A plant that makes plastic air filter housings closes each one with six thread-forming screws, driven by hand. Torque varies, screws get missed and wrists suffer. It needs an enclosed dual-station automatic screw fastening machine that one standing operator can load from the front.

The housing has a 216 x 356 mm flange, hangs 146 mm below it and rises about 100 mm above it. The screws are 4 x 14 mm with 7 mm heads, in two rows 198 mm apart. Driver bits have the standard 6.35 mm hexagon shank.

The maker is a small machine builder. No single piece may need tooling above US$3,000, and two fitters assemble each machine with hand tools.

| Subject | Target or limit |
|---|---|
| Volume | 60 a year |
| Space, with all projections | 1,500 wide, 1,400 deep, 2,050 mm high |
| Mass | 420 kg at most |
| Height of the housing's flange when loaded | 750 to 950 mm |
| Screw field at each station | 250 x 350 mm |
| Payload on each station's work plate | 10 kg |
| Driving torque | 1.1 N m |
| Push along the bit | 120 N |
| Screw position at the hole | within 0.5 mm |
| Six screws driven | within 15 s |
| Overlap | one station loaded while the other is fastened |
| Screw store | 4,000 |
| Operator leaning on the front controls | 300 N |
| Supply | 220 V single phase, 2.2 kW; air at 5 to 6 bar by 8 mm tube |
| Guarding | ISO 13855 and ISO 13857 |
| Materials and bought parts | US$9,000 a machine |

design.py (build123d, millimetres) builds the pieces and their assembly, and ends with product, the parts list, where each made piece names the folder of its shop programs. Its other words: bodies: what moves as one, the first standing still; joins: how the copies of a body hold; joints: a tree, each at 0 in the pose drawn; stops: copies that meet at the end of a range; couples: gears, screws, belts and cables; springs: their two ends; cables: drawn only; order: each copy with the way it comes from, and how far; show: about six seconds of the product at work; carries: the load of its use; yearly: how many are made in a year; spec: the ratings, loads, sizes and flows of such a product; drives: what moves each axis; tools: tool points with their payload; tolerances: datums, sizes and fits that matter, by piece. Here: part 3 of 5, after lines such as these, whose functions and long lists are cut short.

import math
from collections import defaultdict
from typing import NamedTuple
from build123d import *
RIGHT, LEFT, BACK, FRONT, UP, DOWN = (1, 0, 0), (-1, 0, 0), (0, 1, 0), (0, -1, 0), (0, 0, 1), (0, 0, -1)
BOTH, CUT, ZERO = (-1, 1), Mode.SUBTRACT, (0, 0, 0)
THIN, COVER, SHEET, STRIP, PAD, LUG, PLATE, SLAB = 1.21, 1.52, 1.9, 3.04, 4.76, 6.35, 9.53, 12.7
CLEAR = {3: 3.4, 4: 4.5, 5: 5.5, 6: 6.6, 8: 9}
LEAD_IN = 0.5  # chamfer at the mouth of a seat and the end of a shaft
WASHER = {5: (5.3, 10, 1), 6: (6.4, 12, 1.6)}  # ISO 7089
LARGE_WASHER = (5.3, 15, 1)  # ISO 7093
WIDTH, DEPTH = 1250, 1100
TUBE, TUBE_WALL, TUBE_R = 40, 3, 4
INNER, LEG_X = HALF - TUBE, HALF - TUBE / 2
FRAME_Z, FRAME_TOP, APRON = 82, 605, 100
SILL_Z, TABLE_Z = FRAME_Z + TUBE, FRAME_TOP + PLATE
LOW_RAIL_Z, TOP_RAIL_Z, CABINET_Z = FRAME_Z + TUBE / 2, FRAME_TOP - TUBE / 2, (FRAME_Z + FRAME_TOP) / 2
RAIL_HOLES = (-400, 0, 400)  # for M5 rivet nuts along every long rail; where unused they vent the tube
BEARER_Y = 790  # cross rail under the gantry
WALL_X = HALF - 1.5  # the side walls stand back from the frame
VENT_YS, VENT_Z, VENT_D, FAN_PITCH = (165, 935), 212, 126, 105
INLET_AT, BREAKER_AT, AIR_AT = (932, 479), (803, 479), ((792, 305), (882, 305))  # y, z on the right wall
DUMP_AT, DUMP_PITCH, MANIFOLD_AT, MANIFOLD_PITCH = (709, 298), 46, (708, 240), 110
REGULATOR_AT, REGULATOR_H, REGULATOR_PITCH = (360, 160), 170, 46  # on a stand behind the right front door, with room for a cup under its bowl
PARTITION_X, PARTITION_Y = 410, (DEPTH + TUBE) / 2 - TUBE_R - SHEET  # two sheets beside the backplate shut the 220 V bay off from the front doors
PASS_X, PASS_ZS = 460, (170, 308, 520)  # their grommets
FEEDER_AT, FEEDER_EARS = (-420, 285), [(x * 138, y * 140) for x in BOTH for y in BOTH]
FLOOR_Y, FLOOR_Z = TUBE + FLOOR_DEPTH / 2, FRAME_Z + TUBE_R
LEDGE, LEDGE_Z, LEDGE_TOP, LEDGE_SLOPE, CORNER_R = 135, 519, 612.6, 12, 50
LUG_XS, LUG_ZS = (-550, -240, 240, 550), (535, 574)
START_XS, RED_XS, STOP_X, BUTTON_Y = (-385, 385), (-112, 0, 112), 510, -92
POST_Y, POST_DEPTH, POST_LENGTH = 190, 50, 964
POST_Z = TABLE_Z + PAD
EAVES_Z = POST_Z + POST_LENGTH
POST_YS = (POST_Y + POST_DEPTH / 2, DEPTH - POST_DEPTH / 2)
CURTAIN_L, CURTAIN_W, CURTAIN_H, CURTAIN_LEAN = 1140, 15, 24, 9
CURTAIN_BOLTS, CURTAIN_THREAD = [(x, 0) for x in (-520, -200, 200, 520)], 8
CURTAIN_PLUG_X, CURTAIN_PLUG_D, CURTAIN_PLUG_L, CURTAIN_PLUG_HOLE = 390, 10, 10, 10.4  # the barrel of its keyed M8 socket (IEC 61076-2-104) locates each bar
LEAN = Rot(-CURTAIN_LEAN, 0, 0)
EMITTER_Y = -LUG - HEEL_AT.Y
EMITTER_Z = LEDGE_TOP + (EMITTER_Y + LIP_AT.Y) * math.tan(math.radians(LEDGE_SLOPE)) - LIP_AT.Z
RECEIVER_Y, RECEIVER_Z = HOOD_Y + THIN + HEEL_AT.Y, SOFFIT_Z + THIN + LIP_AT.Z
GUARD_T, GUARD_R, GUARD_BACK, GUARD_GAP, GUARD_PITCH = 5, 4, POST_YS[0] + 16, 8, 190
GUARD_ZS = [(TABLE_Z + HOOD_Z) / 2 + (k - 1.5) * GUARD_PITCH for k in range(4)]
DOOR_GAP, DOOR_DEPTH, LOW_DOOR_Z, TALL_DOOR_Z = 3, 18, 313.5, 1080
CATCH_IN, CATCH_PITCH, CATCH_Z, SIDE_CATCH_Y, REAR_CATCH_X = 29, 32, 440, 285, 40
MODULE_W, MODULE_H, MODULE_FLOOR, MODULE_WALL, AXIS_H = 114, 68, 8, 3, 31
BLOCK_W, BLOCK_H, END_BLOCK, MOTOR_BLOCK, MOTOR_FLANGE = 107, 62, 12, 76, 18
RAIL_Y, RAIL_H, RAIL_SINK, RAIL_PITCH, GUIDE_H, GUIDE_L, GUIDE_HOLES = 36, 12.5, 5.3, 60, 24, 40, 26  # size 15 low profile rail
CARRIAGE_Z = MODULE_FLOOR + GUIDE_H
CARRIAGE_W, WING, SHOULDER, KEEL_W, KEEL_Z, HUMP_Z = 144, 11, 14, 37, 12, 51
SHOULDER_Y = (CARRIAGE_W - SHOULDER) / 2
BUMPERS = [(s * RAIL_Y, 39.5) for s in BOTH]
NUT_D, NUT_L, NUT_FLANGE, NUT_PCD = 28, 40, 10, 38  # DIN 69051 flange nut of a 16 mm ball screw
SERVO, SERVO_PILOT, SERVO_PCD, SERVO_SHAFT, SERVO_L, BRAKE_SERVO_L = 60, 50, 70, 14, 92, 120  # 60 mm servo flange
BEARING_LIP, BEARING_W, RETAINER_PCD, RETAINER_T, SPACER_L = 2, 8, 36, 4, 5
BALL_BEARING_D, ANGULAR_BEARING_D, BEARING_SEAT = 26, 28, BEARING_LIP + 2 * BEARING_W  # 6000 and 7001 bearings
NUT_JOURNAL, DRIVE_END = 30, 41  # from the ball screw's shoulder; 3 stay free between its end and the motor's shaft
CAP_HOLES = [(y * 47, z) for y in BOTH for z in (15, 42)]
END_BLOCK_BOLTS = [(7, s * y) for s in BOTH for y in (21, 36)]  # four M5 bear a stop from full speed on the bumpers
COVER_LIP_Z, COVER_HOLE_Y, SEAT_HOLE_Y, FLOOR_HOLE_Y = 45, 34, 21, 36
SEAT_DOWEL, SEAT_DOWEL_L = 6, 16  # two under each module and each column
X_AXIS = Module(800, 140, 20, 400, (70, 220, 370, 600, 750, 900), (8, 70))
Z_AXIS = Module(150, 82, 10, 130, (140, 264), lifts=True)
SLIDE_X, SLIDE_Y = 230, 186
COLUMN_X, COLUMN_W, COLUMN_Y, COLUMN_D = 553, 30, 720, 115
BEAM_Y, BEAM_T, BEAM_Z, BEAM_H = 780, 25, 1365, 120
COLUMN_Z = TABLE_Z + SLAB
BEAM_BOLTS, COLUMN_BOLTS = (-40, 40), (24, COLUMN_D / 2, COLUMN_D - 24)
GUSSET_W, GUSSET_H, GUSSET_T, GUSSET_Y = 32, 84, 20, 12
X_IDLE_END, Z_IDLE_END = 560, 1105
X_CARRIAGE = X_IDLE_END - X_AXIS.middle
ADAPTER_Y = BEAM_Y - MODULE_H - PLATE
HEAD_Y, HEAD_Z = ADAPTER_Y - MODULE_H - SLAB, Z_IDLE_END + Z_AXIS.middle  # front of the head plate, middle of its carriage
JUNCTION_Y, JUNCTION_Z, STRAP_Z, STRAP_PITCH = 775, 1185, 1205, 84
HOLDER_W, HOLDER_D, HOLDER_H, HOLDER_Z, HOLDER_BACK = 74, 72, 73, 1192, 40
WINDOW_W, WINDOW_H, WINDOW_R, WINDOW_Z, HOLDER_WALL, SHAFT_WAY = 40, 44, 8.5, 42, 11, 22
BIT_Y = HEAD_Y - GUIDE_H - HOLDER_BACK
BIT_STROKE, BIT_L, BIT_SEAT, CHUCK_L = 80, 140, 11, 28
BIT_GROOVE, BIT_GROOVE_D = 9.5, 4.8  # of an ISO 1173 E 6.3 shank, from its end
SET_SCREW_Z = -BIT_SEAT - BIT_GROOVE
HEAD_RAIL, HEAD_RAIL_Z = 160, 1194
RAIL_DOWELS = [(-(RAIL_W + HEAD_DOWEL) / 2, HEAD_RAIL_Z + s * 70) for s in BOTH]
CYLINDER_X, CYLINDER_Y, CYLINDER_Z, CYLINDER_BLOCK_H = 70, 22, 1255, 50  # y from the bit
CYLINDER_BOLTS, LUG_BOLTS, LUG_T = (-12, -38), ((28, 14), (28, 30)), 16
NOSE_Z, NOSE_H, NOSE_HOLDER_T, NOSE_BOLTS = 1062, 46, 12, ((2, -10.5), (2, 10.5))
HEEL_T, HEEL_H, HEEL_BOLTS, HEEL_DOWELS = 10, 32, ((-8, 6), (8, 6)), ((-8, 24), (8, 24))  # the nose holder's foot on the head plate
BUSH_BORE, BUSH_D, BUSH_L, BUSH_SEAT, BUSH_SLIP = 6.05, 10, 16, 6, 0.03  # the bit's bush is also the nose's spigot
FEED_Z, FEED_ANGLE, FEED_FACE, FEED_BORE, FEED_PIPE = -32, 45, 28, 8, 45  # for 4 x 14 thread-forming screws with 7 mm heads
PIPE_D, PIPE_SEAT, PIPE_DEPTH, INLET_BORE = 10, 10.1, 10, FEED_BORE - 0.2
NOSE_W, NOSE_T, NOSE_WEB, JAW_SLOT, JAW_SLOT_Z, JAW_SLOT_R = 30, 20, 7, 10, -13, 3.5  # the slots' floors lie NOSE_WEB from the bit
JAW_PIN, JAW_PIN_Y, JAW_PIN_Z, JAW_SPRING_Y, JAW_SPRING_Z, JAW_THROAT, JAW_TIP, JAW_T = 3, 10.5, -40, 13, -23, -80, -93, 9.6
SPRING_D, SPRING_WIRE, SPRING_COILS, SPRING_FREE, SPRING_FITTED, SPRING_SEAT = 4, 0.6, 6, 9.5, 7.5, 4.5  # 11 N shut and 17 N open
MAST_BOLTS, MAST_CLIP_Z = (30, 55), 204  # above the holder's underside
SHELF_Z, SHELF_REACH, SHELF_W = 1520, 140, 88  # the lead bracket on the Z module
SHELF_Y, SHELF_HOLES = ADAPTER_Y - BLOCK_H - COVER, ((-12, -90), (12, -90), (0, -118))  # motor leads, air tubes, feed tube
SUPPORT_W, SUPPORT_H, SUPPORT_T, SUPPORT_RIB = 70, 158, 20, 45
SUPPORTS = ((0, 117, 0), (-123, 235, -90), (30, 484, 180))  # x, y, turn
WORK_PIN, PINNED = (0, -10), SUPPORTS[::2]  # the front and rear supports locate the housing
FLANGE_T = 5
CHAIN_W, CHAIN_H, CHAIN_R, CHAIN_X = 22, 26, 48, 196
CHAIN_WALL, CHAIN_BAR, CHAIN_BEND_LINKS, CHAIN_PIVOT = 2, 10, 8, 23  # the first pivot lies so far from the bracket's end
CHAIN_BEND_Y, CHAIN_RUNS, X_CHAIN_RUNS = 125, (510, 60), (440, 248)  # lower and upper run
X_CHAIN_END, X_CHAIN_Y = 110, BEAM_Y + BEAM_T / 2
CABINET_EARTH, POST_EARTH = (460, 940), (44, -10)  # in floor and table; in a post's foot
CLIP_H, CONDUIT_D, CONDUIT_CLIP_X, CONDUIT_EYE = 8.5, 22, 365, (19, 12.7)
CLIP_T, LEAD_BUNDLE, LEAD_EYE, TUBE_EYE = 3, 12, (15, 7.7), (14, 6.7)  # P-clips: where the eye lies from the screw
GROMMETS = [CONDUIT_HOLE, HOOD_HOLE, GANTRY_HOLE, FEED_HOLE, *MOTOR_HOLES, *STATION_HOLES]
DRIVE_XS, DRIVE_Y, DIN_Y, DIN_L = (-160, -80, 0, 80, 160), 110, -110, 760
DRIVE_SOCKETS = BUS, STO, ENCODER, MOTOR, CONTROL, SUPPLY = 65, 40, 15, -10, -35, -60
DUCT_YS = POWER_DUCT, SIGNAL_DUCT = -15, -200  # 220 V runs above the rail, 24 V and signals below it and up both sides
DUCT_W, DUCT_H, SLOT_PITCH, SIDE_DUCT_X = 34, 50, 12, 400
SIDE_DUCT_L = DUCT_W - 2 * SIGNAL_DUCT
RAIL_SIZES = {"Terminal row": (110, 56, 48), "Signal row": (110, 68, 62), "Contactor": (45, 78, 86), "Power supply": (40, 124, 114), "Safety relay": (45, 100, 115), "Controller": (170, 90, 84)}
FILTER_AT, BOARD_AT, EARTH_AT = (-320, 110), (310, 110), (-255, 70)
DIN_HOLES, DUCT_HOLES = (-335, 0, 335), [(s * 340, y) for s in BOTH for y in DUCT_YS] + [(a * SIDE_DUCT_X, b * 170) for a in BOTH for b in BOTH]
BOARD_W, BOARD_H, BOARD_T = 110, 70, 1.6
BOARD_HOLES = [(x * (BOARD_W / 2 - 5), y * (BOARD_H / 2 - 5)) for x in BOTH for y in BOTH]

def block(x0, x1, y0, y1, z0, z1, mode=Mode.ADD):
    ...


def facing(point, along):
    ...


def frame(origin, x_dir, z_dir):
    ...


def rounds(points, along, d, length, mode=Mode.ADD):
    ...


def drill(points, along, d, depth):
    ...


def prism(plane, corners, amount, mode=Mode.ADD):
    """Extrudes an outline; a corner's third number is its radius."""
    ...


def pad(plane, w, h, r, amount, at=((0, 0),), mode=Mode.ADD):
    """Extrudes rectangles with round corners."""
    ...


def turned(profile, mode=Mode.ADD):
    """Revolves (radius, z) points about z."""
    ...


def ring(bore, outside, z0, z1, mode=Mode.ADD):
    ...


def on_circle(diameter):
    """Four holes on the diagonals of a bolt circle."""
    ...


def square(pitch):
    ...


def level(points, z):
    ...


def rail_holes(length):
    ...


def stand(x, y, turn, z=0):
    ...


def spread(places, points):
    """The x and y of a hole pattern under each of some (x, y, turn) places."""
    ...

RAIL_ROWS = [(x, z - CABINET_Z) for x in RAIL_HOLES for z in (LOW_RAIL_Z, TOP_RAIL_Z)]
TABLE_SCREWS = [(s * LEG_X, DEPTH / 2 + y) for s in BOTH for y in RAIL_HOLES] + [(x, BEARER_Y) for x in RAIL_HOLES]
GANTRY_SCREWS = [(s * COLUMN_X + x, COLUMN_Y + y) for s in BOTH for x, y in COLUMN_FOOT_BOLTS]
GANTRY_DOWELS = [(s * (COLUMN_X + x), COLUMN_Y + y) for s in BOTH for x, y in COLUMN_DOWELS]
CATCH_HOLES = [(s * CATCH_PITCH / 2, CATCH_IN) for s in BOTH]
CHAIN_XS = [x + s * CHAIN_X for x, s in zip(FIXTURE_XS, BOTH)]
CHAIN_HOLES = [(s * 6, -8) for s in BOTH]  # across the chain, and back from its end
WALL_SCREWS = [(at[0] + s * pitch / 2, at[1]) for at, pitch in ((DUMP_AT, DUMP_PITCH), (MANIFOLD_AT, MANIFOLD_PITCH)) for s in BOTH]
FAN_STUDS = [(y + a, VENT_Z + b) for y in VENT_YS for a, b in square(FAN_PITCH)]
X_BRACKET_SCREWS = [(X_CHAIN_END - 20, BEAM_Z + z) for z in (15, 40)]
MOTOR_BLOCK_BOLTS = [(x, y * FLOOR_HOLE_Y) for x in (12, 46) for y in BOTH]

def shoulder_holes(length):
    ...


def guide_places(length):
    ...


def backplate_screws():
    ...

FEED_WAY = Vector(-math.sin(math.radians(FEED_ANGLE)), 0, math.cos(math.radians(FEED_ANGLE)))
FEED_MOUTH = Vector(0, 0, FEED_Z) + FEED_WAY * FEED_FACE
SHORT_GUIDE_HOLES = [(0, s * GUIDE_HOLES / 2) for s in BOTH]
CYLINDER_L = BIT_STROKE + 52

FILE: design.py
def curtain_bar():
    with BuildPart() as bar:
        pad(Plane.YZ.offset(-CURTAIN_L / 2), CURTAIN_W, CURTAIN_H, 1.5, CURTAIN_L, [(0, CURTAIN_H / 2)])
        pad(Plane.XY.offset(CURTAIN_H), CURTAIN_L - 4, 9, 1, -0.5, mode=CUT)  # window
        rounds([(CURTAIN_PLUG_X, 0, 0)], DOWN, CURTAIN_PLUG_D, CURTAIN_PLUG_L)
        chamfer(bar.edges().sort_by(Axis.Z)[0], LEAD_IN)
        drill(level(CURTAIN_BOLTS, 0), UP, 4, CURTAIN_THREAD)
    return bar.part


def make_light_curtain_emitter():
    return curtain_bar()


def make_light_curtain_receiver():
    return curtain_bar()


def make_work_lamp():
    with BuildPart() as lamp:
        block(-415, 415, -18, 10, 0, 2)
        prism(Plane.YZ.offset(-390), [(-18, 2), (-7, 2), (-7, 18, 3), (-18, 18, 6)], 780)
        drill([(x, 0, 0) for x in RAIL_HOLES], UP, CLEAR[5], 2)
    return lamp.part


def snap_in(w, h, depth):
    """A body behind a panel on z = 0, with a barb at each side."""
    x = w / 2 - 0.2
    half = [(x, 0), (x, -SHEET), (x + 0.7, -SHEET), (x, -SHEET - 6), (x, -depth)]
    prism(Plane.XZ.offset(0.4 - h / 2), half + [(-a, z) for a, z in half[::-1]], h - 0.8)
    for s in BOTH:
        block(s * (x - 1.2), s * (x - 2.4), -h, h, -0.5, -14, CUT)


def make_mains_inlet():
    with BuildPart() as inlet:
        snap_in(28, 20, 26)
        pad(Plane.XY, 34, 26, 3, 3)
        pad(Plane.XY.offset(3), 21, 15, 2, -16, mode=CUT)
    return inlet.part


def make_mains_plug():
    with BuildPart() as plug:
        pad(Plane.XY.offset(3), 21, 15, 2, -16)
        pad(Plane.XY.offset(3), 28, 21, 4, 26)
        turned([(0, 29), (8, 29), (5.5, 48), (0, 48)])
    return plug.part


def make_main_breaker():
    with BuildPart() as breaker:
        snap_in(36, 46, 62)
        pad(Plane.XY, 44, 54, 2, 6)
        prism(Plane.YZ.offset(-14), [(-6, 6), (6, 6), (12, 16), (7, 18)], 28)
    return breaker.part


def make_fan_frame():
    with BuildPart() as case:
        for z in (0, 21):
            pad(Plane.XY.offset(z), 120, 120, 5, 4)
        rounds([ZERO], UP, 119, 25)
        drill([ZERO], UP, 115, 25)
        drill(level(square(FAN_PITCH), 0), UP, 4.3, 4)
        drill(level(square(FAN_PITCH), 21), UP, 13, 4)
        pad(Plane.XY, 118, 6, 0, 3)
        pad(Plane.XY, 6, 118, 0, 3)
        turned([(0, 0), (21, 0), (21, 3), (4, 3), (4, 20), (0, 20)])
    return case.part


def make_fan_rotor():
    with BuildPart() as rotor:
        with PolarLocations(37, 7):
            with Locations((0, 0, 14)):
                Box(36, 24, 1.5, rotation=(40, 0, 0))
        turned([(4.1, 4), (21, 4), (21, 24), (0, 24), (0, 20), (4.1, 20)])
    return rotor.part


def make_fan_guard():
    with BuildPart() as guard:
        for d in range(23, 120, 12):
            ring(d - 4, d, 25, 26.6)
        pad(Plane.XY.offset(25.8), 118, 2, 0, 1.6)
        pad(Plane.XY.offset(25.8), 2, 118, 0, 1.6)
    return guard.part


def make_junction_box():
    with BuildPart() as box:
        pad(Plane.XZ.offset(-90), 60, 28, 3, 180, [(0, 14)])
        pad(Plane.XY.offset(28), 50, 4, 0, 1.5, [(0, STRAP_Z - JUNCTION_Z + s * 27) for s in BOTH])  # ribs beside the strap
    return box.part


def make_servo_drive():
    """Sockets on the front, from the top: bus, safe torque off, encoder, motor, control supply, power supply."""
    with BuildPart() as drive:
        block(-20, 20, -92, 92, 0, 3)
        block(-20, 20, -80, 80, 0, 145)
        pad(Plane.XZ.offset(-80), 8, 5, 0, 160, [(-16, z) for z in range(15, 90, 12)], CUT)  # cooling fins
        pad(Plane.XY.offset(145), 14, 20, 2, 14, [(0, y) for y in DRIVE_SOCKETS])
        drill([(0, s * 86, 0) for s in BOTH], UP, CLEAR[4], 3)
    return drive.part


def make_y_servo_drive():
    return make_servo_drive()


def make_mains_filter():
    with BuildPart() as case:
        block(-25, 25, -58, 58, 0, 3)
        pad(Plane.XY, 50, 88, 3, 40)
        drill([(0, s * 52, 0) for s in BOTH], UP, CLEAR[4], 3)
    return case.part


def make_mounting_rail():  # EN 60715, 35 x 7.5
    half = [(13.5, 0), (13.5, 6.5), (17.5, 6.5), (17.5, 7.5), (12.5, 7.5), (12.5, 1)]
    with BuildPart() as rail:
        prism(Plane.YZ.offset(-DIN_L / 2), half + [(-y, z) for y, z in half[::-1]], DIN_L)
        drill([(x, 0, 0) for x in DIN_HOLES], UP, CLEAR[4], 1)
    return rail.part


def rail_device(name):
    """Clips on the mounting rail; wires enter from above and below, and their screws lie on the steps."""
    w, h, depth = RAIL_SIZES[name]
    half = [(h / 2, 4), (h / 2, depth - 18), (h / 2 - 14, depth - 18), (h / 2 - 14, depth)]
    with BuildPart() as device:
        prism(Plane.YZ.offset(-w / 2), half + [(-y, z) for y, z in half[::-1]], w)
        block(-w, w, -17.5, 17.5, 6.5, 7.5, CUT)
        block(-w, w, -16.9, 16.9, 0, 7, CUT)
    return device.part


def make_contactor():
    return rail_device("Contactor")


def make_safety_relay():
    return rail_device("Safety relay")


def make_power_supply():
    return rail_device("Power supply")


def make_controller():
    return rail_device("Controller")


def make_terminal_row():
    return rail_device("Terminal row")


def make_signal_row():
    return rail_device("Signal row")


def duct_channel(length, holes):
    w, slots = DUCT_W / 2, int(length / 2 / SLOT_PITCH) - 1
    block(-length / 2, length / 2, -w, w, 0, DUCT_H)
    block(-length / 2, length / 2, 2 - w, w - 2, 2, DUCT_H, CUT)
    pad(Plane.XY.offset(4), 8, 2 * DUCT_W, 0, DUCT_H, [(k * SLOT_PITCH, 0) for k in range(-slots, slots + 1)], CUT)
    drill([(s * holes, 0, 0) for s in BOTH], UP, CLEAR[4], 2)


def make_wire_duct():
    with BuildPart() as duct:
        duct_channel(DIN_L, DUCT_HOLES[0][0])
    return duct.part


def make_side_duct():
    """Its fingers are broken out where the lower duct meets it."""
    with BuildPart() as duct:
        duct_channel(SIDE_DUCT_L, DUCT_HOLES[-1][1])
        block(-SIDE_DUCT_L / 2, DUCT_W - SIDE_DUCT_L / 2, -DUCT_W, DUCT_W, 2, DUCT_H, CUT)
    return duct.part


def duct_lid(length):
    with BuildPart() as lid:
        pad(Plane.XY.offset(DUCT_H - 5), length, DUCT_W + 3, 0, 6.5)
        pad(Plane.XY.offset(DUCT_H - 5), length, DUCT_W, 0, 5, mode=CUT)
    return lid.part


def make_duct_lid():
    return duct_lid(DIN_L)


def make_side_duct_lid():
    return duct_lid(SIDE_DUCT_L)


# ---------------------------------------------------------------- the work: an air filter housing

WORK_SCREWS = [(x, y) for x in (-107, 91) for y in (175, 305, 430)]


def tub(rows, wall=0, mode=Mode.ADD):
    """Lofts rows of (z, x0, x1, y0, y1)."""
    sections = []
    for z, x0, x1, y0, y1 in rows:
        with BuildSketch(Plane.XY.offset(z)) as outline:
            with Locations(((x0 + x1) / 2, (y0 + y1) / 2)):
                RectangleRounded(x1 - x0 - 2 * wall, y1 - y0 - 2 * wall, 18 - wall)
        sections.append(outline.sketch)
    loft(sections, ruled=True, mode=mode)


def work_flange(z):
    pad(Plane.XY.offset(z), 216, 356, 10, FLANGE_T, [(-8, 304)])


def make_housing_case():
    rows = [(12, -62, 38, 178, 436), (45, -78, 46, 168, 446), (62, -86, 68, 160, 452), (SUPPORT_H + FLANGE_T, -95, 78, 150, 460)]
    duct = [(128, 135, 70, 43, 35), (150, 134, 66, 39, 31), (270, 126, 48, 37, 29), (380, 108, 44, 34, 27), (425, 55, 52, 28, 25)]  # y, x, z and half axes
    with BuildPart() as case:
        tub(rows)
        work_flange(SUPPORT_H)
        with Locations(*[stand(*place, SUPPORT_H + FLANGE_T / 2) for place in SUPPORTS]):
            Box(44, 38, FLANGE_T)  # mounting tabs
        for pin, length in zip(spread(PINNED, [WORK_PIN]), (8.3, 10.3)):
            pad(Plane.XY.offset(SUPPORT_H), 8.3, length, 4, FLANGE_T, [pin], CUT)
        rounds(level(WORK_SCREWS, SUPPORT_H), DOWN, 9, 8)
        drill(level(WORK_SCREWS, SUPPORT_H + FLANGE_T), DOWN, 3.2, 11)  # core holes of the screw bosses
        for y in range(190, 440, 40):
            prism(Plane.XZ.offset(-y), [(-87, 85), (70, 85), (84, SUPPORT_H), (-101, SUPPORT_H)], 3)
        block(40, 80, 240, 250, 42, 70)  # foot on the side block
        pad(Plane.XY.offset(108), 170, 304, 20, 4, [(-9, 305)])
        for wall, stations, mode in ((0, duct, Mode.ADD), (3, duct, CUT)):
            ovals = []
            for y, x, z, a, b in stations:
                with BuildSketch(Plane.XZ.offset(-y)) as oval:
                    with Locations((x, z)):
                        Ellipse(a - wall, b - wall)
                ovals.append(oval.sketch)
            loft(ovals, ruled=True, mode=mode)
        tub([(15, *rows[0][1:]), *rows[1:]], 3, CUT)
    return case.part


def make_housing_cover():
    seat = SUPPORT_H + FLANGE_T
    with BuildPart() as cover:
        tub([(seat, -95, 78, 150, 460), (258, -90, 70, 185, 452)])
        prism(Plane.XZ.offset(-470), [(-100, 257), (0, 241), (90, 222), (90, 270), (-100, 270)], 330, CUT)
        block(-100, 10, 140, 215, seat + 12, 270, CUT)
        work_flange(seat)
        drill(level(WORK_SCREWS, seat), UP, CLEAR[4], FLANGE_T)
        for y in range(230, 440, 30):
            prism(Plane.XZ.offset(-y), [(-100, seat), (83, seat), (73, 208), (-92, 208)], 3)
        for x in (24, 40, 56):
            prism(Plane.YZ.offset(x), [(140, seat), (175, seat), (175, 222)], 3)
        way = Vector(0.3, 1, 0)
        mouth = Vector(-68, 146, 212)
        rounds([mouth], way, 52, 90)
        rounds([mouth + way * 30], way, 60, 60)
        drill([mouth], way, 45, 90)
        tub([(seat, -95, 78, 222, 460), (218, -92, 73, 222, 455)], 3, CUT)
    return cover.part


# ---------------------------------------------------------------- where each copy goes, in the order of assembly

places, bodies, joins, joints, stops, couples, drives, springs = defaultdict(list), defaultdict(list, frame=[]), [], [], [], [], [], []
benches = [[]]  # the steps of the machine, then those of each group that is being built aside
CAP, BUTTON, SUNK = "Cap screw", "Button screw", "Countersunk screw"
HOME = Location()


def point(at, p):
    return [round(v, 3) for v in (at * Pos(*p)).position]


def heading(at, way):
    return [round(v, 6) for v in (at * Pos(*way)).position - at.position]


def enter(piece, spots, body="frame"):
    names = []
    for spot in spots if isinstance(spots, list) else [spots]:
        places[piece].append(spot)
        names.append(f"{piece}-{len(places[piece])}")
    bodies[body] += names
    return names


def step(names, way, travel):
    benches[-1].append({"put": names, "path": way} if travel is None else {"put": names, "from": list(way), "travel": travel})
    return names


def put(piece, spots, way=UP, travel=60, body="frame"):
    return step(enter(piece, spots, body), way, travel)


def screws(kind, m, length, points, along, at=HOME, body="frame", path=None):
    """Screws whose heads bear at the points, driven along a direction of the frame at."""
    out = -Vector(along)
    return put(f"{kind} M{m}x{length}", [at * facing(p, out) for p in points], path or heading(at, out), None if path else length + 4, body)


def join(firsts, seconds, how):
    joins.extend([a, b, how] for a in firsts for b in seconds)


def rivet_nuts(tube_copy, m, points, at):
    """Sets them after coating, in the face of a tube that looks up in the frame at."""
    join(put(f"Rivet nut M{m}", [at * Pos(*p) for p in points], heading(at, UP), 15), tube_copy, "crimp")


def rail_nuts(rails):
    for rail in rails:
        piece, number = rail.rsplit("-", 1)
        rivet_nuts([rail], 5, [(x, 0, TUBE / 2) for x in RAIL_HOLES], places[piece][int(number) - 1])


def clinch_nuts(sheet, m, points, at=HOME, body="frame"):
    """Presses them into the face of a sheet that looks down in the frame at."""
    join(put(f"Clinch nut M{m}", [at * facing(p, DOWN) for p in points], heading(at, DOWN), 10, body), sheet, "press")  # the sheet flows into their undercut


def on_washers(kind, m, length, points, along, path=None):
    out = -Vector(along)
    put(f"Washer M{m}", [facing(p, out) for p in points], path or out, None if path else 10)
    screws(kind, m, length, [Vector(p) + out * WASHER[m][2] for p in points], along, path=path)


def fit_earth(at, length):
    """The coat is masked under each lug."""
    put("Earth lug", at, heading(at, UP), 15)
    put("Lock washer", at * Pos(0, 0, 1), heading(at, UP), 15)
    screws(BUTTON, 4, length, [(0, 0, 1.5)], DOWN, at)


def aside():
    benches.append([])


def bring(group, way=UP, travel=100):
    steps = benches.pop()
    benches[-1].append({"group": group, "steps": steps})
    step(["@" + group], way, travel)


def copies(piece, shape):
    return [spot * shape for spot in places[piece]]


HOLES_DOWN, HOLES_BACK, ALONG_Y = Rot(180, 0, 0), Rot(-90, 0, 0), Rot(0, 0, 90)
OUTSIDE = frame((WALL_X, 0, 0), BACK, RIGHT)  # the right wall, from without and from within
INSIDE = frame((WALL_X - SHEET, 0, 0), FRONT, LEFT)
BACKPLATE = frame((0, (DEPTH + TUBE) / 2 + SHEET, CABINET_Z), LEFT, BACK)
LEDGE_FACE = Pos(0, 0, LEDGE_TOP) * Rot(LEDGE_SLOPE, 0, 0) * Pos(0, 0, SHEET)
EMITTER, RECEIVER = Pos(0, EMITTER_Y, EMITTER_Z) * LEAN, Pos(0, RECEIVER_Y, RECEIVER_Z) * LEAN * HOLES_DOWN
FEEDER = Pos(*FEEDER_AT, FLOOR_Z + SHEET)
REGULATOR = frame((*REGULATOR_AT, FLOOR_Z + SHEET + REGULATOR_H), RIGHT, FRONT)
DUMP_VALVE = INSIDE * Pos(-DUMP_AT[0], DUMP_AT[1])
EARTHS = (BACKPLATE * stand(*EARTH_AT, 180), stand(*CABINET_EARTH, 90, FLOOR_Z + SHEET), Pos(*CABINET_EARTH, FRAME_TOP) * HOLES_DOWN,
          stand(LEG_X - POST_EARTH[0], POST_YS[0] + POST_EARTH[1], 90, POST_Z))  # backplate, cabinet, table, upper frame
EAVES_MIDDLE, UNDER_BARS = EAVES_Z - TUBE / 2, EAVES_Z - 27
HOOD_CLIPS = ([("Eaves rail-2", frame((INNER, y, UNDER_BARS), BACK, LEFT)) for y in (400, 668, 900)]
              + [("Rear post right-1", frame((INNER + 11, DEPTH - POST_DEPTH, z), DOWN, FRONT)) for z in (1380, 1130, 800)])
FEED_CLIPS = [("Cross rail-7", frame((-330, POST_Y + TUBE, EAVES_MIDDLE), LEFT, BACK))] + [("Eaves rail-1", frame((-INNER, y, UNDER_BARS), BACK, RIGHT)) for y in (500, 680)]
COLUMN_CLIP = frame((-COLUMN_X - COLUMN_W / 2, COLUMN_Y + 20, 1000), DOWN, LEFT)
LOOP_CLIP = frame((-20, POST_Y + TUBE, EAVES_MIDDLE), RIGHT, BACK)  # the fixed end of the feed tube's rolling loop
DRIVE_CLIPS = [frame((LEAD_EYE[0] - x, BEARER_Y + 8, FRAME_TOP - TUBE), FRONT, DOWN) for x in DRIVE_XS]
BUNDLE_CLIPS = [frame((s * 440 + CONDUIT_EYE[0], BEARER_Y, FRAME_TOP - TUBE), FRONT, DOWN) for s in BOTH]
AIR_CLIPS = [frame((x, DEPTH - TUBE, TOP_RAIL_Z - 6), RIGHT, FRONT) for x in (-130, 250)]
CONDUIT_CLIP = Pos(CONDUIT_CLIP_X, X_CHAIN_Y, BEAM_Z + BEAM_H / 2)
DEVICES = MAINS_ROW, CONTACTOR_1, CONTACTOR_2, DRIVE_ROW, POWER_SUPPLY, RELAY, SIGNAL_ROW, PLC = (
    ("Terminal row", -315), ("Contactor", -232), ("Contactor", -184), ("Terminal row", -102), ("Power supply", -18), ("Safety relay", 38), ("Signal row", 122), ("Controller", 270))


def weld_cabinet():
    """MIG fillets on the tubes, stitches on the sheets, spots on the vent discs."""
    middle = put("Cross rail", Pos(0, DEPTH / 2, LOW_RAIL_Z) * HOLES_BACK)
    sides, fronts, rears, tops = [], [], [], []
    for s, hand in zip(BOTH, ("left", "right")):
        low = put("Side rail", Pos(s * LEG_X, DEPTH / 2, LOW_RAIL_Z) * ALONG_Y * HOLES_DOWN, (s, 0, 0))
        front = put(f"Front leg {hand}", Pos(s * LEG_X, TUBE / 2, CABINET_Z), FRONT)
        rear = put("Rear leg", Pos(s * LEG_X, DEPTH - TUBE / 2, CABINET_Z), BACK)
        top = put("Side rail", Pos(s * LEG_X, DEPTH / 2, TOP_RAIL_Z) * ALONG_Y)
        wall = put(f"Side wall {hand}", frame((s * (WALL_X - SHEET / 2) - SHEET / 2, DEPTH / 2, CABINET_Z), BACK, RIGHT), (s, 0, 0))
        join(low + top + wall, front + rear, "weld")
        join(put("Vent disc", [facing((s * WALL_X, y, VENT_Z), (s, 0, 0)) for y in VENT_YS], (s, 0, 0)), wall, "weld")
        sides, fronts, rears, tops = sides + low, fronts + front, rears + rear, tops + top
    join(middle, sides, "weld")
    sill = put("Cross rail", Pos(0, TUBE / 2, LOW_RAIL_Z) * HOLES_DOWN, FRONT)
    apron = put("Apron rail", Pos(0, TUBE / 2, FRAME_TOP - APRON / 2), FRONT)
    join(sill + apron, fronts + put("Centre post", Pos(0, TUBE / 2, LOW_DOOR_Z), FRONT), "weld")
    backs = put("Cross rail", [Pos(0, DEPTH - TUBE / 2, z) * HOLES_BACK for z in (LOW_RAIL_Z, TOP_RAIL_Z)], BACK)
    join(backs, rears, "weld")
    bearers = put("Cross rail", [Pos(0, DEPTH / 2, TOP_RAIL_Z) * HOLES_BACK, Pos(0, BEARER_Y, TOP_RAIL_Z)])
    join(bearers, tops, "weld")
    front_floor, rear_floor = put("Front floor", Pos(0, FLOOR_Y, FLOOR_Z), DOWN), put("Rear floor", Pos(0, DEPTH - FLOOR_Y, FLOOR_Z), DOWN)
    join(front_floor, sides + middle + sill, "weld")
    join(rear_floor, sides + middle + backs[:1], "weld")
    for s in BOTH:
        sheet = put("Partition", frame((0, PARTITION_Y + SHEET / 2, CABINET_Z), (s, 0, 0), (0, -s, 0)), [[0, -60, 0], [-60 * s, 0, 0], [0, 0, 560]], None)
        join(sheet, middle + bearers[:1], "weld")
    join(put("Regulator stand", Pos(*REGULATOR_AT, FLOOR_Z + SHEET)), front_floor, "weld")
    weld_studs(bearers[1:], DRIVE_CLIPS + BUNDLE_CLIPS)
    clinch_nuts(front_floor, 6, level(FEEDER_EARS, -SHEET), FEEDER)  # the floors get their nuts on the press, before welding
    clinch_nuts(rear_floor, 4, [(*CABINET_EARTH, FLOOR_Z)])
    corners = [(-LEG_X, TUBE / 2, 0), (LEG_X, TUBE / 2, 90), (-LEG_X, DEPTH - TUBE / 2, -90), (LEG_X, DEPTH - TUBE / 2, 180)]
    for plate, leg in zip(put("Foot plate", [stand(*c, FRAME_Z - PLATE) for c in corners], DOWN), fronts + rears):
        join([plate], [leg], "weld")
    rail_nuts(middle + tops + backs + bearers)
    for k, corner in enumerate(corners, 1):
        aside()
        put("Levelling foot", stand(*corner))
        put("Foot nut", stand(*corner, FRAME_Z - PLATE - 14.8))
        bring(f"foot {k}", DOWN)


def fit_cabinet():
    wall = ["Side wall right-1"]
    fit_earth(EARTHS[1], 6)
    join(put("Fan stud", [facing((WALL_X, y, z), LEFT) for y, z in FAN_STUDS], RIGHT), wall, "press")  # clinched by a flush ribbed head
    for y in VENT_YS:
        step([name for part in ("frame", "rotor", "guard") for name in enter(f"Fan {part}", INSIDE * Pos(-y, VENT_Z))], LEFT, 60)
    put("Fan nut", [INSIDE * Pos(-y, z, 4) for y, z in FAN_STUDS], LEFT)
    put("Air bulkhead", [OUTSIDE * Pos(*p) for p in AIR_AT], RIGHT)
    put("Bulkhead nut", [INSIDE * Pos(-y, z) for y, z in AIR_AT], LEFT)
    put("Filter regulator", REGULATOR, FRONT)
    screws(BUTTON, 5, 10, [(s * REGULATOR_PITCH / 2, 0, -STRIP) for s in BOTH], UP, REGULATOR)
    for k, s in enumerate(BOTH, 1):
        join(put("Sheet grommet", [facing((s * PASS_X, PARTITION_Y, z), FRONT) for z in PASS_ZS], FRONT), [f"Partition-{k}"], "snap")
    stud_clips("Lead clip", DRIVE_CLIPS)
    stud_clips("Bundle clip", BUNDLE_CLIPS)
    for at in AIR_CLIPS:
        fit_clip("Cross rail-4", at)
    put("Dump valve", DUMP_VALVE, LEFT)
    put("Valve manifold", INSIDE * Pos(-MANIFOLD_AT[0], MANIFOLD_AT[1]), LEFT)
    screws(BUTTON, 5, 8, level(WALL_SCREWS, 0), DOWN, OUTSIDE)
    inlet = put("Mains inlet", OUTSIDE * Pos(*INLET_AT), RIGHT)
    join(inlet + put("Main breaker", OUTSIDE * Pos(*BREAKER_AT), RIGHT, 80), wall, "snap")
    join(put("Mains plug", OUTSIDE * Pos(*INLET_AT), RIGHT), inlet, "press")  # its sprung contacts hold it

    aside()
    plate = put("Backplate", BACKPLATE * Pos(0, 0, -SHEET))
    board = BACKPLATE * Pos(*BOARD_AT, 8 - SHEET)
    join(put("Board standoff", [board * Pos(x, y, -8) for x, y in BOARD_HOLES], FRONT), plate, "press")  # clinched by a flush head
    put("Interface board", board, BACK)
    screws(CAP, 3, 8, level(BOARD_HOLES, BOARD_T), DOWN, board)
    on_drives, on_filter, on_rail, on_ducts = backplate_screws()
    clinch_nuts(plate, 4, level(on_drives + on_filter + on_rail + on_ducts + [EARTH_AT], -SHEET), BACKPLATE)
    rail = put("Mounting rail", BACKPLATE * Pos(0, DIN_Y), BACK)
    screws(BUTTON, 4, 8, level(on_rail, 1), DOWN, BACKPLATE)
    for device, x in DEVICES:
        join(put(device, BACKPLATE * Pos(x, DIN_Y), LEFT, 800), rail, "clamp")  # each snaps on and off from the front
    level_ducts, side_ducts = [BACKPLATE * Pos(0, y) for y in DUCT_YS], [BACKPLATE * stand(s * SIDE_DUCT_X, 0, 90) for s in BOTH]
    ducts = put("Wire duct", level_ducts, BACK) + put("Side duct", side_ducts, BACK)
    fit_earth(EARTHS[0], 6)
    put("Mains filter", BACKPLATE * Pos(*FILTER_AT), BACK)
    put("Y servo drive", [BACKPLATE * Pos(x, DRIVE_Y) for x in DRIVE_XS[:2]], BACK)
    put("Servo drive", [BACKPLATE * Pos(x, DRIVE_Y) for x in DRIVE_XS[2:]], BACK)
    screws(BUTTON, 4, 8, level(on_drives + on_filter, 3) + level(on_ducts, 2), DOWN, BACKPLATE)
    bring("backplate", [[0, 15, 0], [0, 0, 560]], None)
    screws(BUTTON, 5, 12, level(RAIL_ROWS, 0), DOWN, BACKPLATE, path=[[0, 180, 0], [0, 0, 560]])
    for lid, duct in zip(put("Duct lid", level_ducts, BACK) + put("Side duct lid", side_ducts, BACK), ducts):
        join([lid], [duct], "clamp")  # it clips over the fingers, whose beads are not drawn

    step([name for part in ("case", "hopper", "track") for name in enter(f"Feeder {part}", FEEDER)], UP, 560)
    screws(CAP, 6, 12, level(FEEDER_EARS, 4), DOWN, FEEDER)
    for s in BOTH:
        at = frame((s * TUBE / 2, 0, CATCH_Z), (0, 0, -s), (s, 0, 0))
        rivet_nuts(["Centre post-1"], 4, CATCH_HOLES, at)
        fit_catch(at, 16)


def fit_clip(holder, at, body="frame"):
    join(put("Cable clip", at, heading(at, UP), 20, body), [holder], "glue")  # self-adhesive


def screw_clip(piece, at, body):
    put(piece, at, heading(at, UP), 25, body)
    screws(BUTTON, 4, 8, [(0, 0, CLIP_T)], DOWN, at, body)


def weld_studs(holder, clips):
    """Before coating, one for each clip."""
    join(put("Weld stud", clips, heading(clips[0], UP), 20), holder, "weld")


def stud_clips(piece, clips):
    put(piece, clips, heading(clips[0], UP), 30)
    put("Clip nut", [at * Pos(0, 0, CLIP_T) for at in clips], heading(clips[0], UP), 30)


def fit_catch(at, length, piece="Door catch"):
    put(piece, at, heading(at, UP))
    screws(BUTTON, 4, length, level(CATCH_HOLES, 4), DOWN, at)


def fit_curtain_bar(piece, at):
    """After coating; the screws come through the ledge's bottom, or over the header into the hood."""
    put(piece, at, heading(at, UP))
    screws(BUTTON, 4, 8, level(CURTAIN_BOLTS, -SHEET), UP, at, path=[[80 * v for v in heading(at, DOWN)], [0, 200, 0]])


def fit_side_guard(s, post):
    face, holes = frame((s * INNER, POST_YS[0], 0), UP, (-s, 0, 0)), [(z, 0) for z in GUARD_ZS]
    rivet_nuts([post], 5, holes, face)
    put("Side guard", frame((s * (INNER - GUARD_T / 2) - GUARD_T / 2, 0, 0), BACK, RIGHT), [[0, 0, GUARD_GAP - 0.5], [-20 * s, 0, 0], [0, -400, 0]], None)
    put("Large washer", [face * Pos(*p) for p in level(holes, GUARD_T)], (-s, 0, 0), 10)
    screws(BUTTON, 5, 16, level(holes, GUARD_T + LARGE_WASHER[2]), DOWN, face)  # tightened to 1.5 N m


def fit_ledge_and_table():
    aside()
    bottom = put("Ledge bottom", Pos(0, 0, LEDGE_Z))
    plate = put("Ledge back", frame((0, 0, LEDGE_Z + SHEET), RIGHT, FRONT))
    skirt = put("Ledge skirt", Pos(0, 0, LEDGE_Z), FRONT, 150)
    aside()
    top, trough = put("Ledge top", LEDGE_FACE * Pos(0, 0, -SHEET)), put("Curtain trough", EMITTER, DOWN)
    join(trough, top, "weld")  # stitches along the lip
    bring("ledge top")
    join(plate + skirt, bottom + top, "weld")
    join(trough, plate, "weld")  # stitches along the upper edges of the windows
    out = heading(LEDGE_FACE, UP)
    for colour, xs in (("Green", START_XS), ("Red", RED_XS)):
        for x in xs:
            step(enter("Button body", LEDGE_FACE * Pos(x, BUTTON_Y)) + enter(f"{colour} button", LEDGE_FACE * Pos(x, BUTTON_Y)), out, 70)
    step(enter("Stop body", LEDGE_FACE * Pos(STOP_X, BUTTON_Y)) + enter("Stop head", LEDGE_FACE * Pos(STOP_X, BUTTON_Y)), out, 70)
    from_behind = [[-44 * v for v in out], [0, 130, 0]]
    put("Button nut", [LEDGE_FACE * Pos(x, BUTTON_Y, -SHEET - 3) for x in START_XS + RED_XS], from_behind, None)
    put("Panel nut", LEDGE_FACE * Pos(STOP_X, BUTTON_Y, -SHEET - 5), from_behind, None)
    fit_curtain_bar("Light curtain emitter", EMITTER)
    bring("ledge", FRONT)
    screws(CAP, 6, 12, [(x, TUBE_WALL, z) for x in LUG_XS for z in LUG_ZS], FRONT, path=[[0, 60, 0]])
    aside()
    table = put("Table", Pos(0, 0, FRAME_TOP))
    fit_earth(EARTHS[2], 8)
    bring("table")
    screws(SUNK, 5, 20, level(TABLE_SCREWS, TABLE_Z), DOWN)
    join(put("Grommet", [Pos(x, y, TABLE_Z) for x, y in GROMMETS]), table, "snap")


def bearing(kind, at, way, travel, fixed, turning):
    outer, inner = enter(f"{kind} bearing outer", at, fixed), enter(f"{kind} bearing inner", at, turning)
    step(outer + inner, way, travel)
    return outer, inner


def seat_dowels(bed, points, at, body="frame"):
    join(put("Seat dowel", [at * Pos(x, y, -SEAT_DOWEL_L / 2) for x, y in points], heading(at, UP), body=body), [bed], "press")

def fit_module(name, letter, axis, at, fixed, bed):
    """Builds one ball screw slide aside, dowels and screws it to its bed and covers it."""
    moving, turning, lifts = f"{name} carriage", f"{name} screw", axis.lifts
    up, ahead, behind = heading(at, UP), heading(at, RIGHT), heading(at, LEFT)
    slider, face, seat = at * Pos(axis.middle, 0, 0), axis.block + MOTOR_BLOCK, axis.block + BEARING_SEAT

    def on_axis(x):
        return at * frame((x, 0, AXIS_H), DOWN, RIGHT)
    seat_dowels(bed, axis.dowels, at, fixed)
    aside()
    put(f"{letter} base", at, body=fixed)
    put(f"{letter} rail", [at * Pos(axis.rail_middle, s * RAIL_Y, MODULE_FLOOR) for s in BOTH], up, body=fixed)
    screws(CAP, 4, 14, [(axis.rail_middle + x, s * RAIL_Y, MODULE_FLOOR + RAIL_H - RAIL_SINK) for x in rail_holes(axis.rail) for s in BOTH], DOWN, at, fixed)
    for pair in (guide_places(axis.carriage)[2:], guide_places(axis.carriage)[:2]):
        put("Guide block", [slider * Pos(x, y, MODULE_FLOOR) for x, y in pair], behind, axis.middle + axis.carriage, moving)
    carrier = put("Short carriage" if lifts else "Long carriage", slider, up, body=moving)
    screws(CAP, 4, 16, [(x, y + b, CARRIAGE_Z + WING) for x, y in guide_places(axis.carriage) for _, b in SHORT_GUIDE_HOLES], DOWN, slider, moving)
    join(put("Carriage dowel", [slider * Pos(0, s * SHOULDER_Y, MODULE_H - 9) for s in BOTH], up, body=moving), carrier, "press")
    flange = on_axis(axis.middle + axis.carriage / 2)
    screw, ball_nut = enter(f"{letter} ball screw", on_axis(axis.block + BEARING_LIP), turning), enter("Z ball nut" if lifts else "Ball nut", flange, moving)
    step(screw + ball_nut, ahead, face)
    screws(BUTTON, 5, 20, level(on_circle(NUT_PCD), NUT_FLANGE), DOWN, flange, moving)

    aside()
    put("Motor block", at * Pos(axis.block, 0, 0), body=fixed)
    far = put("Long bumper", [at * facing((axis.block, y, z), LEFT) for y, z in BUMPERS], behind, body=fixed)[:1]
    bring(f"{name} motor block", ahead)
    screws(SUNK, 5, 16, [(axis.block + x, y, 0) for x, y in MOTOR_BLOCK_BOLTS], UP, at, fixed)
    for k in (2, 1):
        bearing("Angular", on_axis(seat - k * BEARING_W), ahead, 90, fixed, turning)
    put("Bearing retainer", on_axis(seat), ahead, 90, fixed)
    screws(CAP, 3, 10, level(on_circle(RETAINER_PCD), RETAINER_T), DOWN, on_axis(seat), fixed)
    put("Bearing spacer", on_axis(seat), ahead, 90, turning)
    put("Bearing nut", on_axis(seat + SPACER_L), ahead, 90, turning)
    coupling = put("Coupling", on_axis(axis.block + BEARING_LIP + NUT_JOURNAL), ahead, 90, turning)
    flange, motor = at * frame((face, 0, AXIS_H), DOWN, LEFT), "Brake servo" if lifts else "Servo"
    case, rotor = enter(f"{motor} motor", flange, fixed), enter(f"{motor} rotor", flange, turning)
    step(case + rotor, ahead, 60)
    join(coupling, screw + rotor, "clamp")
    screws(CAP, 5, 16, level(on_circle(SERVO_PCD), -7), UP, flange, fixed)

    aside()
    put("End block", at, body=fixed)
    near = put("Short bumper", [at * facing((END_BLOCK, y, z), RIGHT) for y, z in BUMPERS], ahead, body=fixed)[:1]
    bring(f"{name} end block", behind)
    screws(SUNK, 5, 20, level(END_BLOCK_BOLTS, 0), UP, at, fixed)
    bearing("Ball", on_axis(END_BLOCK - BEARING_W), behind, 30, fixed, turning)
    put("Circlip", on_axis(END_BLOCK - BEARING_W - 1), behind, 30, turning)
    put("End cap", at * frame((-COVER, 0, 0), BACK, RIGHT), behind, body=fixed)
    screws(BUTTON, 4, 10, [(-COVER, y, z) for y, z in CAP_HOLES], RIGHT, at, fixed)
    put("Axis sensor", [at * frame((x, -MODULE_W / 2, MODULE_FLOOR / 2), RIGHT, FRONT) for x in axis.sensors], heading(at, FRONT), body=fixed)
    screws(BUTTON, 3, 12, [(x, -MODULE_W / 2 - 7, MODULE_FLOOR / 2) for x in axis.sensors], BACK, at, fixed)
    bring(f"{name} module", up)
    screws(BUTTON, 6, 16, [(x, s * SEAT_HOLE_Y, MODULE_FLOOR) for x in axis.seats for s in BOTH], DOWN, at, fixed)
    put(f"{letter} cover", at, up, body=fixed)
    if lifts:
        fit_lead_bracket()
    screws(BUTTON, 4, 10, [(x, y, z + SHEET * (lifts and x > axis.block)) for x, y, z in axis.cover_holes], DOWN, at, fixed)

    centre, thrust = point(at, (axis.middle, 0, AXIS_H)), 2 * math.pi * SCREW_EFFICIENCY * 1000 / axis.lead
    joints.append({"name": name, "type": "slide", "on": fixed, "moves": moving, "at": centre, "axis": ahead, "range": [-axis.pose, axis.stroke - axis.pose]})
    joints.append({"name": turning, "type": "hinge", "on": fixed, "moves": turning, "at": centre, "axis": ahead})
    couples.append({"follows": turning, "drive": name, "ratio": -360 / axis.lead, "between": screw + ball_nut, "unit": True})
    stops.extend([{"joint": name, "at": -axis.pose, "between": carrier + near}, {"joint": name, "at": axis.stroke - axis.pose, "between": carrier + far}])
    drives.append({"joint": name, "by": case + rotor, "rated": int(SERVO_RATED * thrust), "peak": int(SERVO_PEAK * thrust), "speed": SPEEDS[letter], "brake": lifts})


SERVO_RATED, SERVO_PEAK, SERVO_RPM, SCREW_EFFICIENCY = 1.27, 3.8, 3000, 0.9
SPEEDS = {"X": 800, "Y": 250, "Z": 500}  # mm/s; the Y drives' safely limited speed holds the slides to theirs
Y_MODULES = [frame((s * SLIDE_X, SLIDE_Y, TABLE_Z), BACK, UP) for s in BOTH]
X_MODULE, Z_MODULE = frame((X_IDLE_END, BEAM_Y, BEAM_Z), LEFT, FRONT), frame((0, ADAPTER_Y, Z_IDLE_END), UP, FRONT)
NOSE, HOLDER = Pos(0, BIT_Y, NOSE_Z), Pos(0, BIT_Y, HOLDER_Z)
DRIVER_MOTOR = HOLDER * Pos(0, 0, HOLDER_H) * Rot(0, 180, 0)
MAST = HOLDER * frame((-HOLDER_W / 2 - STRIP, 0, 0), BACK, RIGHT)
MAST_CLIP = MAST * stand(0, MAST_CLIP_Z, 180, STRIP)
SHELF = Pos(0, SHELF_Y, SHELF_Z)
SHELF_CLIPS = [SHELF * frame((*hole, -SHEET), way, DOWN) for hole, way in zip(SHELF_HOLES, (FRONT, BACK))] + [SHELF * stand(*SHELF_HOLES[2], 180)]
CYLINDER = Pos(CYLINDER_X, BIT_Y + CYLINDER_Y, CYLINDER_Z)
X_CHAIN = stand(X_CHAIN_END - X_CHAIN_RUNS[1], X_CHAIN_Y, -90, BEAM_Z + BEAM_H / 2 + CHAIN_H / 2 + CHAIN_R)
Y_CHAINS = [Pos(x, CHAIN_BEND_Y, TABLE_Z + CHAIN_H / 2 + CHAIN_R) for x in CHAIN_XS]
SCREW_SENSOR = frame((-204, 460, 1246), BACK, (-3, 0, 4))


def fit_chain(piece, at, runs, moving):
    for s, run, body in zip(BOTH, runs, ("frame", moving)):
        end = at * Pos(0, run, s * CHAIN_R - CHAIN_H / 2)
        step(enter("Chain end", end, body) + (enter(piece, at, body) if s > 0 else []), UP, 60)
        screws(BUTTON, 4, 10, level(CHAIN_HOLES, CHAIN_WALL), DOWN, end, body)


def fit_lead_bracket():
    rider = "x carriage"
    aside()
    bracket = put("Lead bracket", SHELF, body=rider)
    for at in SHELF_CLIPS:
        clinch_nuts(bracket, 4, [(0, 0, -SHEET)], at, rider)
    for piece, at in zip(("Lead clip", "Lead clip", "Tube clip"), SHELF_CLIPS):
        screw_clip(piece, at, rider)
    bring("lead bracket", FRONT)


def fit_gantry():
    seat_dowels("Table-1", GANTRY_DOWELS, Pos(0, 0, TABLE_Z))
    for s, hand in zip(BOTH, ("left", "right")):
        at = Pos(s * COLUMN_X, COLUMN_Y, COLUMN_Z)
        aside()
        put(f"Column {hand}", at)
        put("Column foot", at * stand(0, COLUMN_D / 2, 90 - 90 * s, -SLAB), DOWN)
        screws(SUNK, 8, 30, [(0, y, -SLAB) for y in COLUMN_BOLTS], UP, at)
        put("Column gusset", at * frame((s * COLUMN_W / 2, GUSSET_Y, 0), (s, 0, 0), (0, -s, 0)), (s, 0, 0))
        screws(SUNK, 6, 25, [(s * (COLUMN_W / 2 + 16), GUSSET_Y, -SLAB)], UP, at)
        screws(SUNK, 6, 40, [(-s * COLUMN_W / 2, GUSSET_Y, 45)], (s, 0, 0), at)
        if s < 0:
            side = frame((-COLUMN_X - COLUMN_W / 2, JUNCTION_Y, 0), FRONT, LEFT)
            put("Junction box", side * Pos(0, JUNCTION_Z), LEFT)
            put("Junction strap", side * Pos(0, STRAP_Z), LEFT)
            screws(BUTTON, 4, 10, [(a * STRAP_PITCH / 2, STRAP_Z, THIN) for a in BOTH], DOWN, side)
            fit_clip("Column left-1", COLUMN_CLIP)
        bring(f"column {hand}")
    screws(CAP, 8, 35, level(GANTRY_SCREWS, COLUMN_Z), DOWN)
    put("Gantry nut", [facing((x, y, FRAME_TOP), DOWN) for x, y in GANTRY_SCREWS], [[0, 0, -60], [0, 450, 0]], None)
    put("Beam", Pos(0, BEAM_Y + BEAM_T / 2, BEAM_Z), FRONT, 100)
    screws(CAP, 8, 50, [(s * COLUMN_X, COLUMN_Y + COLUMN_D, BEAM_Z + z) for s in BOTH for z in BEAM_BOLTS], FRONT)
    fit_module("x", "X", X_AXIS, X_MODULE, "frame", "Beam-1")
    put("Adapter plate", frame((0, ADAPTER_Y + PLATE, BEAM_Z), RIGHT, FRONT), FRONT, body="x carriage")
    screws(SUNK, 6, 20, [(X_CARRIAGE + x, ADAPTER_Y, BEAM_Z + z) for x, z in shoulder_holes(X_AXIS.carriage)], BACK, body="x carriage")
    fit_module("z", "Z", Z_AXIS, Z_MODULE, "x carriage", "Adapter plate-1")
    aside()
    bracket = put("X chain bracket", Pos(X_BRACKET_SCREWS[0][0], ADAPTER_Y, BEAM_Z), body="x carriage")
    clinch_nuts(bracket, 4, level(CHAIN_HOLES, -STRIP), X_CHAIN * Pos(0, X_CHAIN_RUNS[1], CHAIN_R - CHAIN_H / 2), "x carriage")
    bring("chain bracket", FRONT, 200)
    screws(CAP, 5, 12, [(x, ADAPTER_Y - STRIP, z) for x, z in X_BRACKET_SCREWS], BACK, body="x carriage")
    fit_chain("X chain", X_CHAIN, X_CHAIN_RUNS, "x carriage")
    put("Conduit clip", CONDUIT_CLIP)
    screws(BUTTON, 5, 12, [(0, 0, 3)], DOWN, CONDUIT_CLIP)


def fit_head():
    head, driver = "z carriage", "driver"
    aside()
    plate = put("Head plate", frame((0, HEAD_Y + SLAB, HEAD_Z), RIGHT, FRONT), body=head)
    dowels = RAIL_DOWELS + [(x, NOSE_Z + z) for x, z in HEEL_DOWELS]
    join(put("Head dowel", [facing((x, HEAD_Y - 4, z), BACK) for x, z in dowels], FRONT, body=head), plate, "press")
    rail = frame((0, HEAD_Y, HEAD_RAIL_Z), UP, FRONT)
    put("Head rail", rail, FRONT, body=head)
    screws(CAP, 4, 16, [(x, 0, RAIL_H - RAIL_SINK) for x in rail_holes(HEAD_RAIL)], DOWN, rail, head)
    put("Head guide block", frame((0, HEAD_Y, HOLDER_Z + WINDOW_Z), UP, FRONT), UP, 160, driver)
    holder = put("Driver holder", HOLDER, FRONT, body=driver)
    screws(CAP, 4, 16, [(x, HOLDER_BACK - HOLDER_WALL, WINDOW_Z + z) for x, z in square(GUIDE_HOLES)], BACK, HOLDER, driver)
    rings = [bearing("Ball", HOLDER * Pos(0, 0, z), DOWN, 160, driver, "spindle") for z in (BEARING_W, 0)]
    put("Spindle spacer", HOLDER * Pos(0, 0, 2 * BEARING_W), UP, 160, "spindle")
    coupling = put("Coupling", HOLDER * Pos(0, 0, HOLDER_H - 46), FRONT, body="spindle")
    spindle = put("Spindle", HOLDER, DOWN, 180, "spindle")
    case, rotor = enter("Servo motor", DRIVER_MOTOR, driver), enter("Servo rotor", DRIVER_MOTOR, "spindle")
    step(case + rotor, UP, 130)
    screws(CAP, 5, 16, level(on_circle(SERVO_PCD), -7), UP, DRIVER_MOTOR, driver)
    join(coupling, spindle + rotor, "clamp")
    for outer, inner in rings:
        join(outer, holder, "press")
        join(inner, spindle, "press")
    put("Nose holder", NOSE, FRONT, body=head)
    screws(SUNK, 4, 25, [(x, HEAD_Y + SLAB, NOSE_Z + z) for x, z in HEEL_BOLTS], FRONT, body=head)
    put("Bit", HOLDER * Pos(0, 0, -BIT_SEAT), DOWN, 130, "spindle")
    put("Set screw", HOLDER * facing((0, -BIT_GROOVE_D / 2 - 4, SET_SCREW_Z), FRONT), FRONT, body="spindle")
    put("Cylinder block", CYLINDER, FRONT, 110, head)
    screws(SUNK, 5, 20, [(CYLINDER_X, HEAD_Y + SLAB, CYLINDER_Z + z) for z in CYLINDER_BOLTS], FRONT, body=head)

    aside()
    nose = put("Nose", NOSE, body=head)
    join(put("Feed pipe", NOSE * facing(FEED_MOUTH - FEED_WAY * PIPE_DEPTH, FEED_WAY), FEED_WAY, body=head), nose, "glue")  # retaining compound
    put("Collet nut", NOSE * facing(FEED_MOUTH + FEED_WAY * (FEED_PIPE - PIPE_DEPTH), FEED_WAY), FEED_WAY, body=head)
    join(put("Guide bush", NOSE * Pos(0, 0, -BUSH_SEAT), body=head), nose, "press")
    for name, at in (("rear jaw", NOSE), ("front jaw", NOSE * Rot(0, 0, 180))):
        spring = put("Jaw spring", at * facing((0, JAW_SPRING_Y - SPRING_FITTED, JAW_SPRING_Z), BACK), heading(at, BACK), body=head)
        stops.append({"joint": name, "at": 0, "between": put("Jaw", at, heading(at, BACK), body=name) + nose})
        join(put("Jaw pin", at * facing((-NOSE_T / 2, JAW_PIN_Y, JAW_PIN_Z), RIGHT), RIGHT, body=head), nose, "press")
        # The head of each screw opens the jaw; the loose screws are not drawn
        joints.append({"name": name, "type": "hinge", "on": head, "moves": name, "at": point(at, (0, JAW_PIN_Y, JAW_PIN_Z)), "axis": heading(at, RIGHT), "range": [0, 3.7]})
        springs.append({"copy": spring[0], "from": [head, point(at, (0, JAW_SPRING_Y - SPRING_FITTED, JAW_SPRING_Z))], "to": [name, point(at, (0, JAW_SPRING_Y, JAW_SPRING_Z))]})
    bring("nose", DOWN)
    screws(CAP, 4, 18, level(NOSE_BOLTS, NOSE_HOLDER_T), DOWN, NOSE, head)
    put("Lead mast", MAST, LEFT, body=driver)
    screws(BUTTON, 4, 10, [(0, z, 0) for z in MAST_BOLTS], UP, MAST, driver)
    screw_clip("Lead clip", MAST_CLIP, driver)
    bring("head", FRONT)
    screws(SUNK, 6, 25, [(x, HEAD_Y, HEAD_Z + z) for z, x in shoulder_holes(Z_AXIS.carriage)], BACK, body=head)

    # The piston rod and the screws of carriages and head, but for those of nose and bit, are set with thread-locking compound, which no join names
    cylinder = step(enter("Bit cylinder", CYLINDER * HOLES_DOWN, head) + enter("Bit piston", CYLINDER * HOLES_DOWN, driver), UP, 60)
    put("Flow control", [CYLINDER * frame((10, 0, z), UP, RIGHT) for z in (6, CYLINDER_L - 6)], RIGHT, body=head)
    rod = HOLDER * Pos(CYLINDER_X, CYLINDER_Y)
    put("Push rod", rod, DOWN, body=driver)
    put("Push lug", HOLDER, DOWN, body=driver)
    screws(CAP, 5, 25, level(LUG_BOLTS, -LUG_T), UP, HOLDER, driver)
    screws(CAP, 6, 25, [(0, 0, -LUG_T)], UP, rod, driver)
    put("Screw sensor", SCREW_SENSOR, FRONT, body=head)  # it is tied on the feed tube and sways with it
    joints.append({"name": "bit stroke", "type": "slide", "on": head, "moves": driver, "at": point(HOLDER, (0, HOLDER_BACK, WINDOW_Z)), "axis": DOWN, "range": [0, BIT_STROKE]})
    joints.append({"name": "spindle", "type": "hinge", "on": driver, "moves": "spindle", "at": point(HOLDER, ZERO), "axis": DOWN})
    stops.extend({"joint": "bit stroke", "at": end, "between": cylinder[::-1]} for end in (0, BIT_STROKE))
    drives.append({"joint": "bit stroke", "by": cylinder, "rated": 86, "peak": 120, "speed": 300})  # pull at 5 bar, push at 6
    drives.append({"joint": "spindle", "by": case + rotor, "rated": SERVO_RATED, "peak": SERVO_PEAK, "speed": 6 * SERVO_RPM})
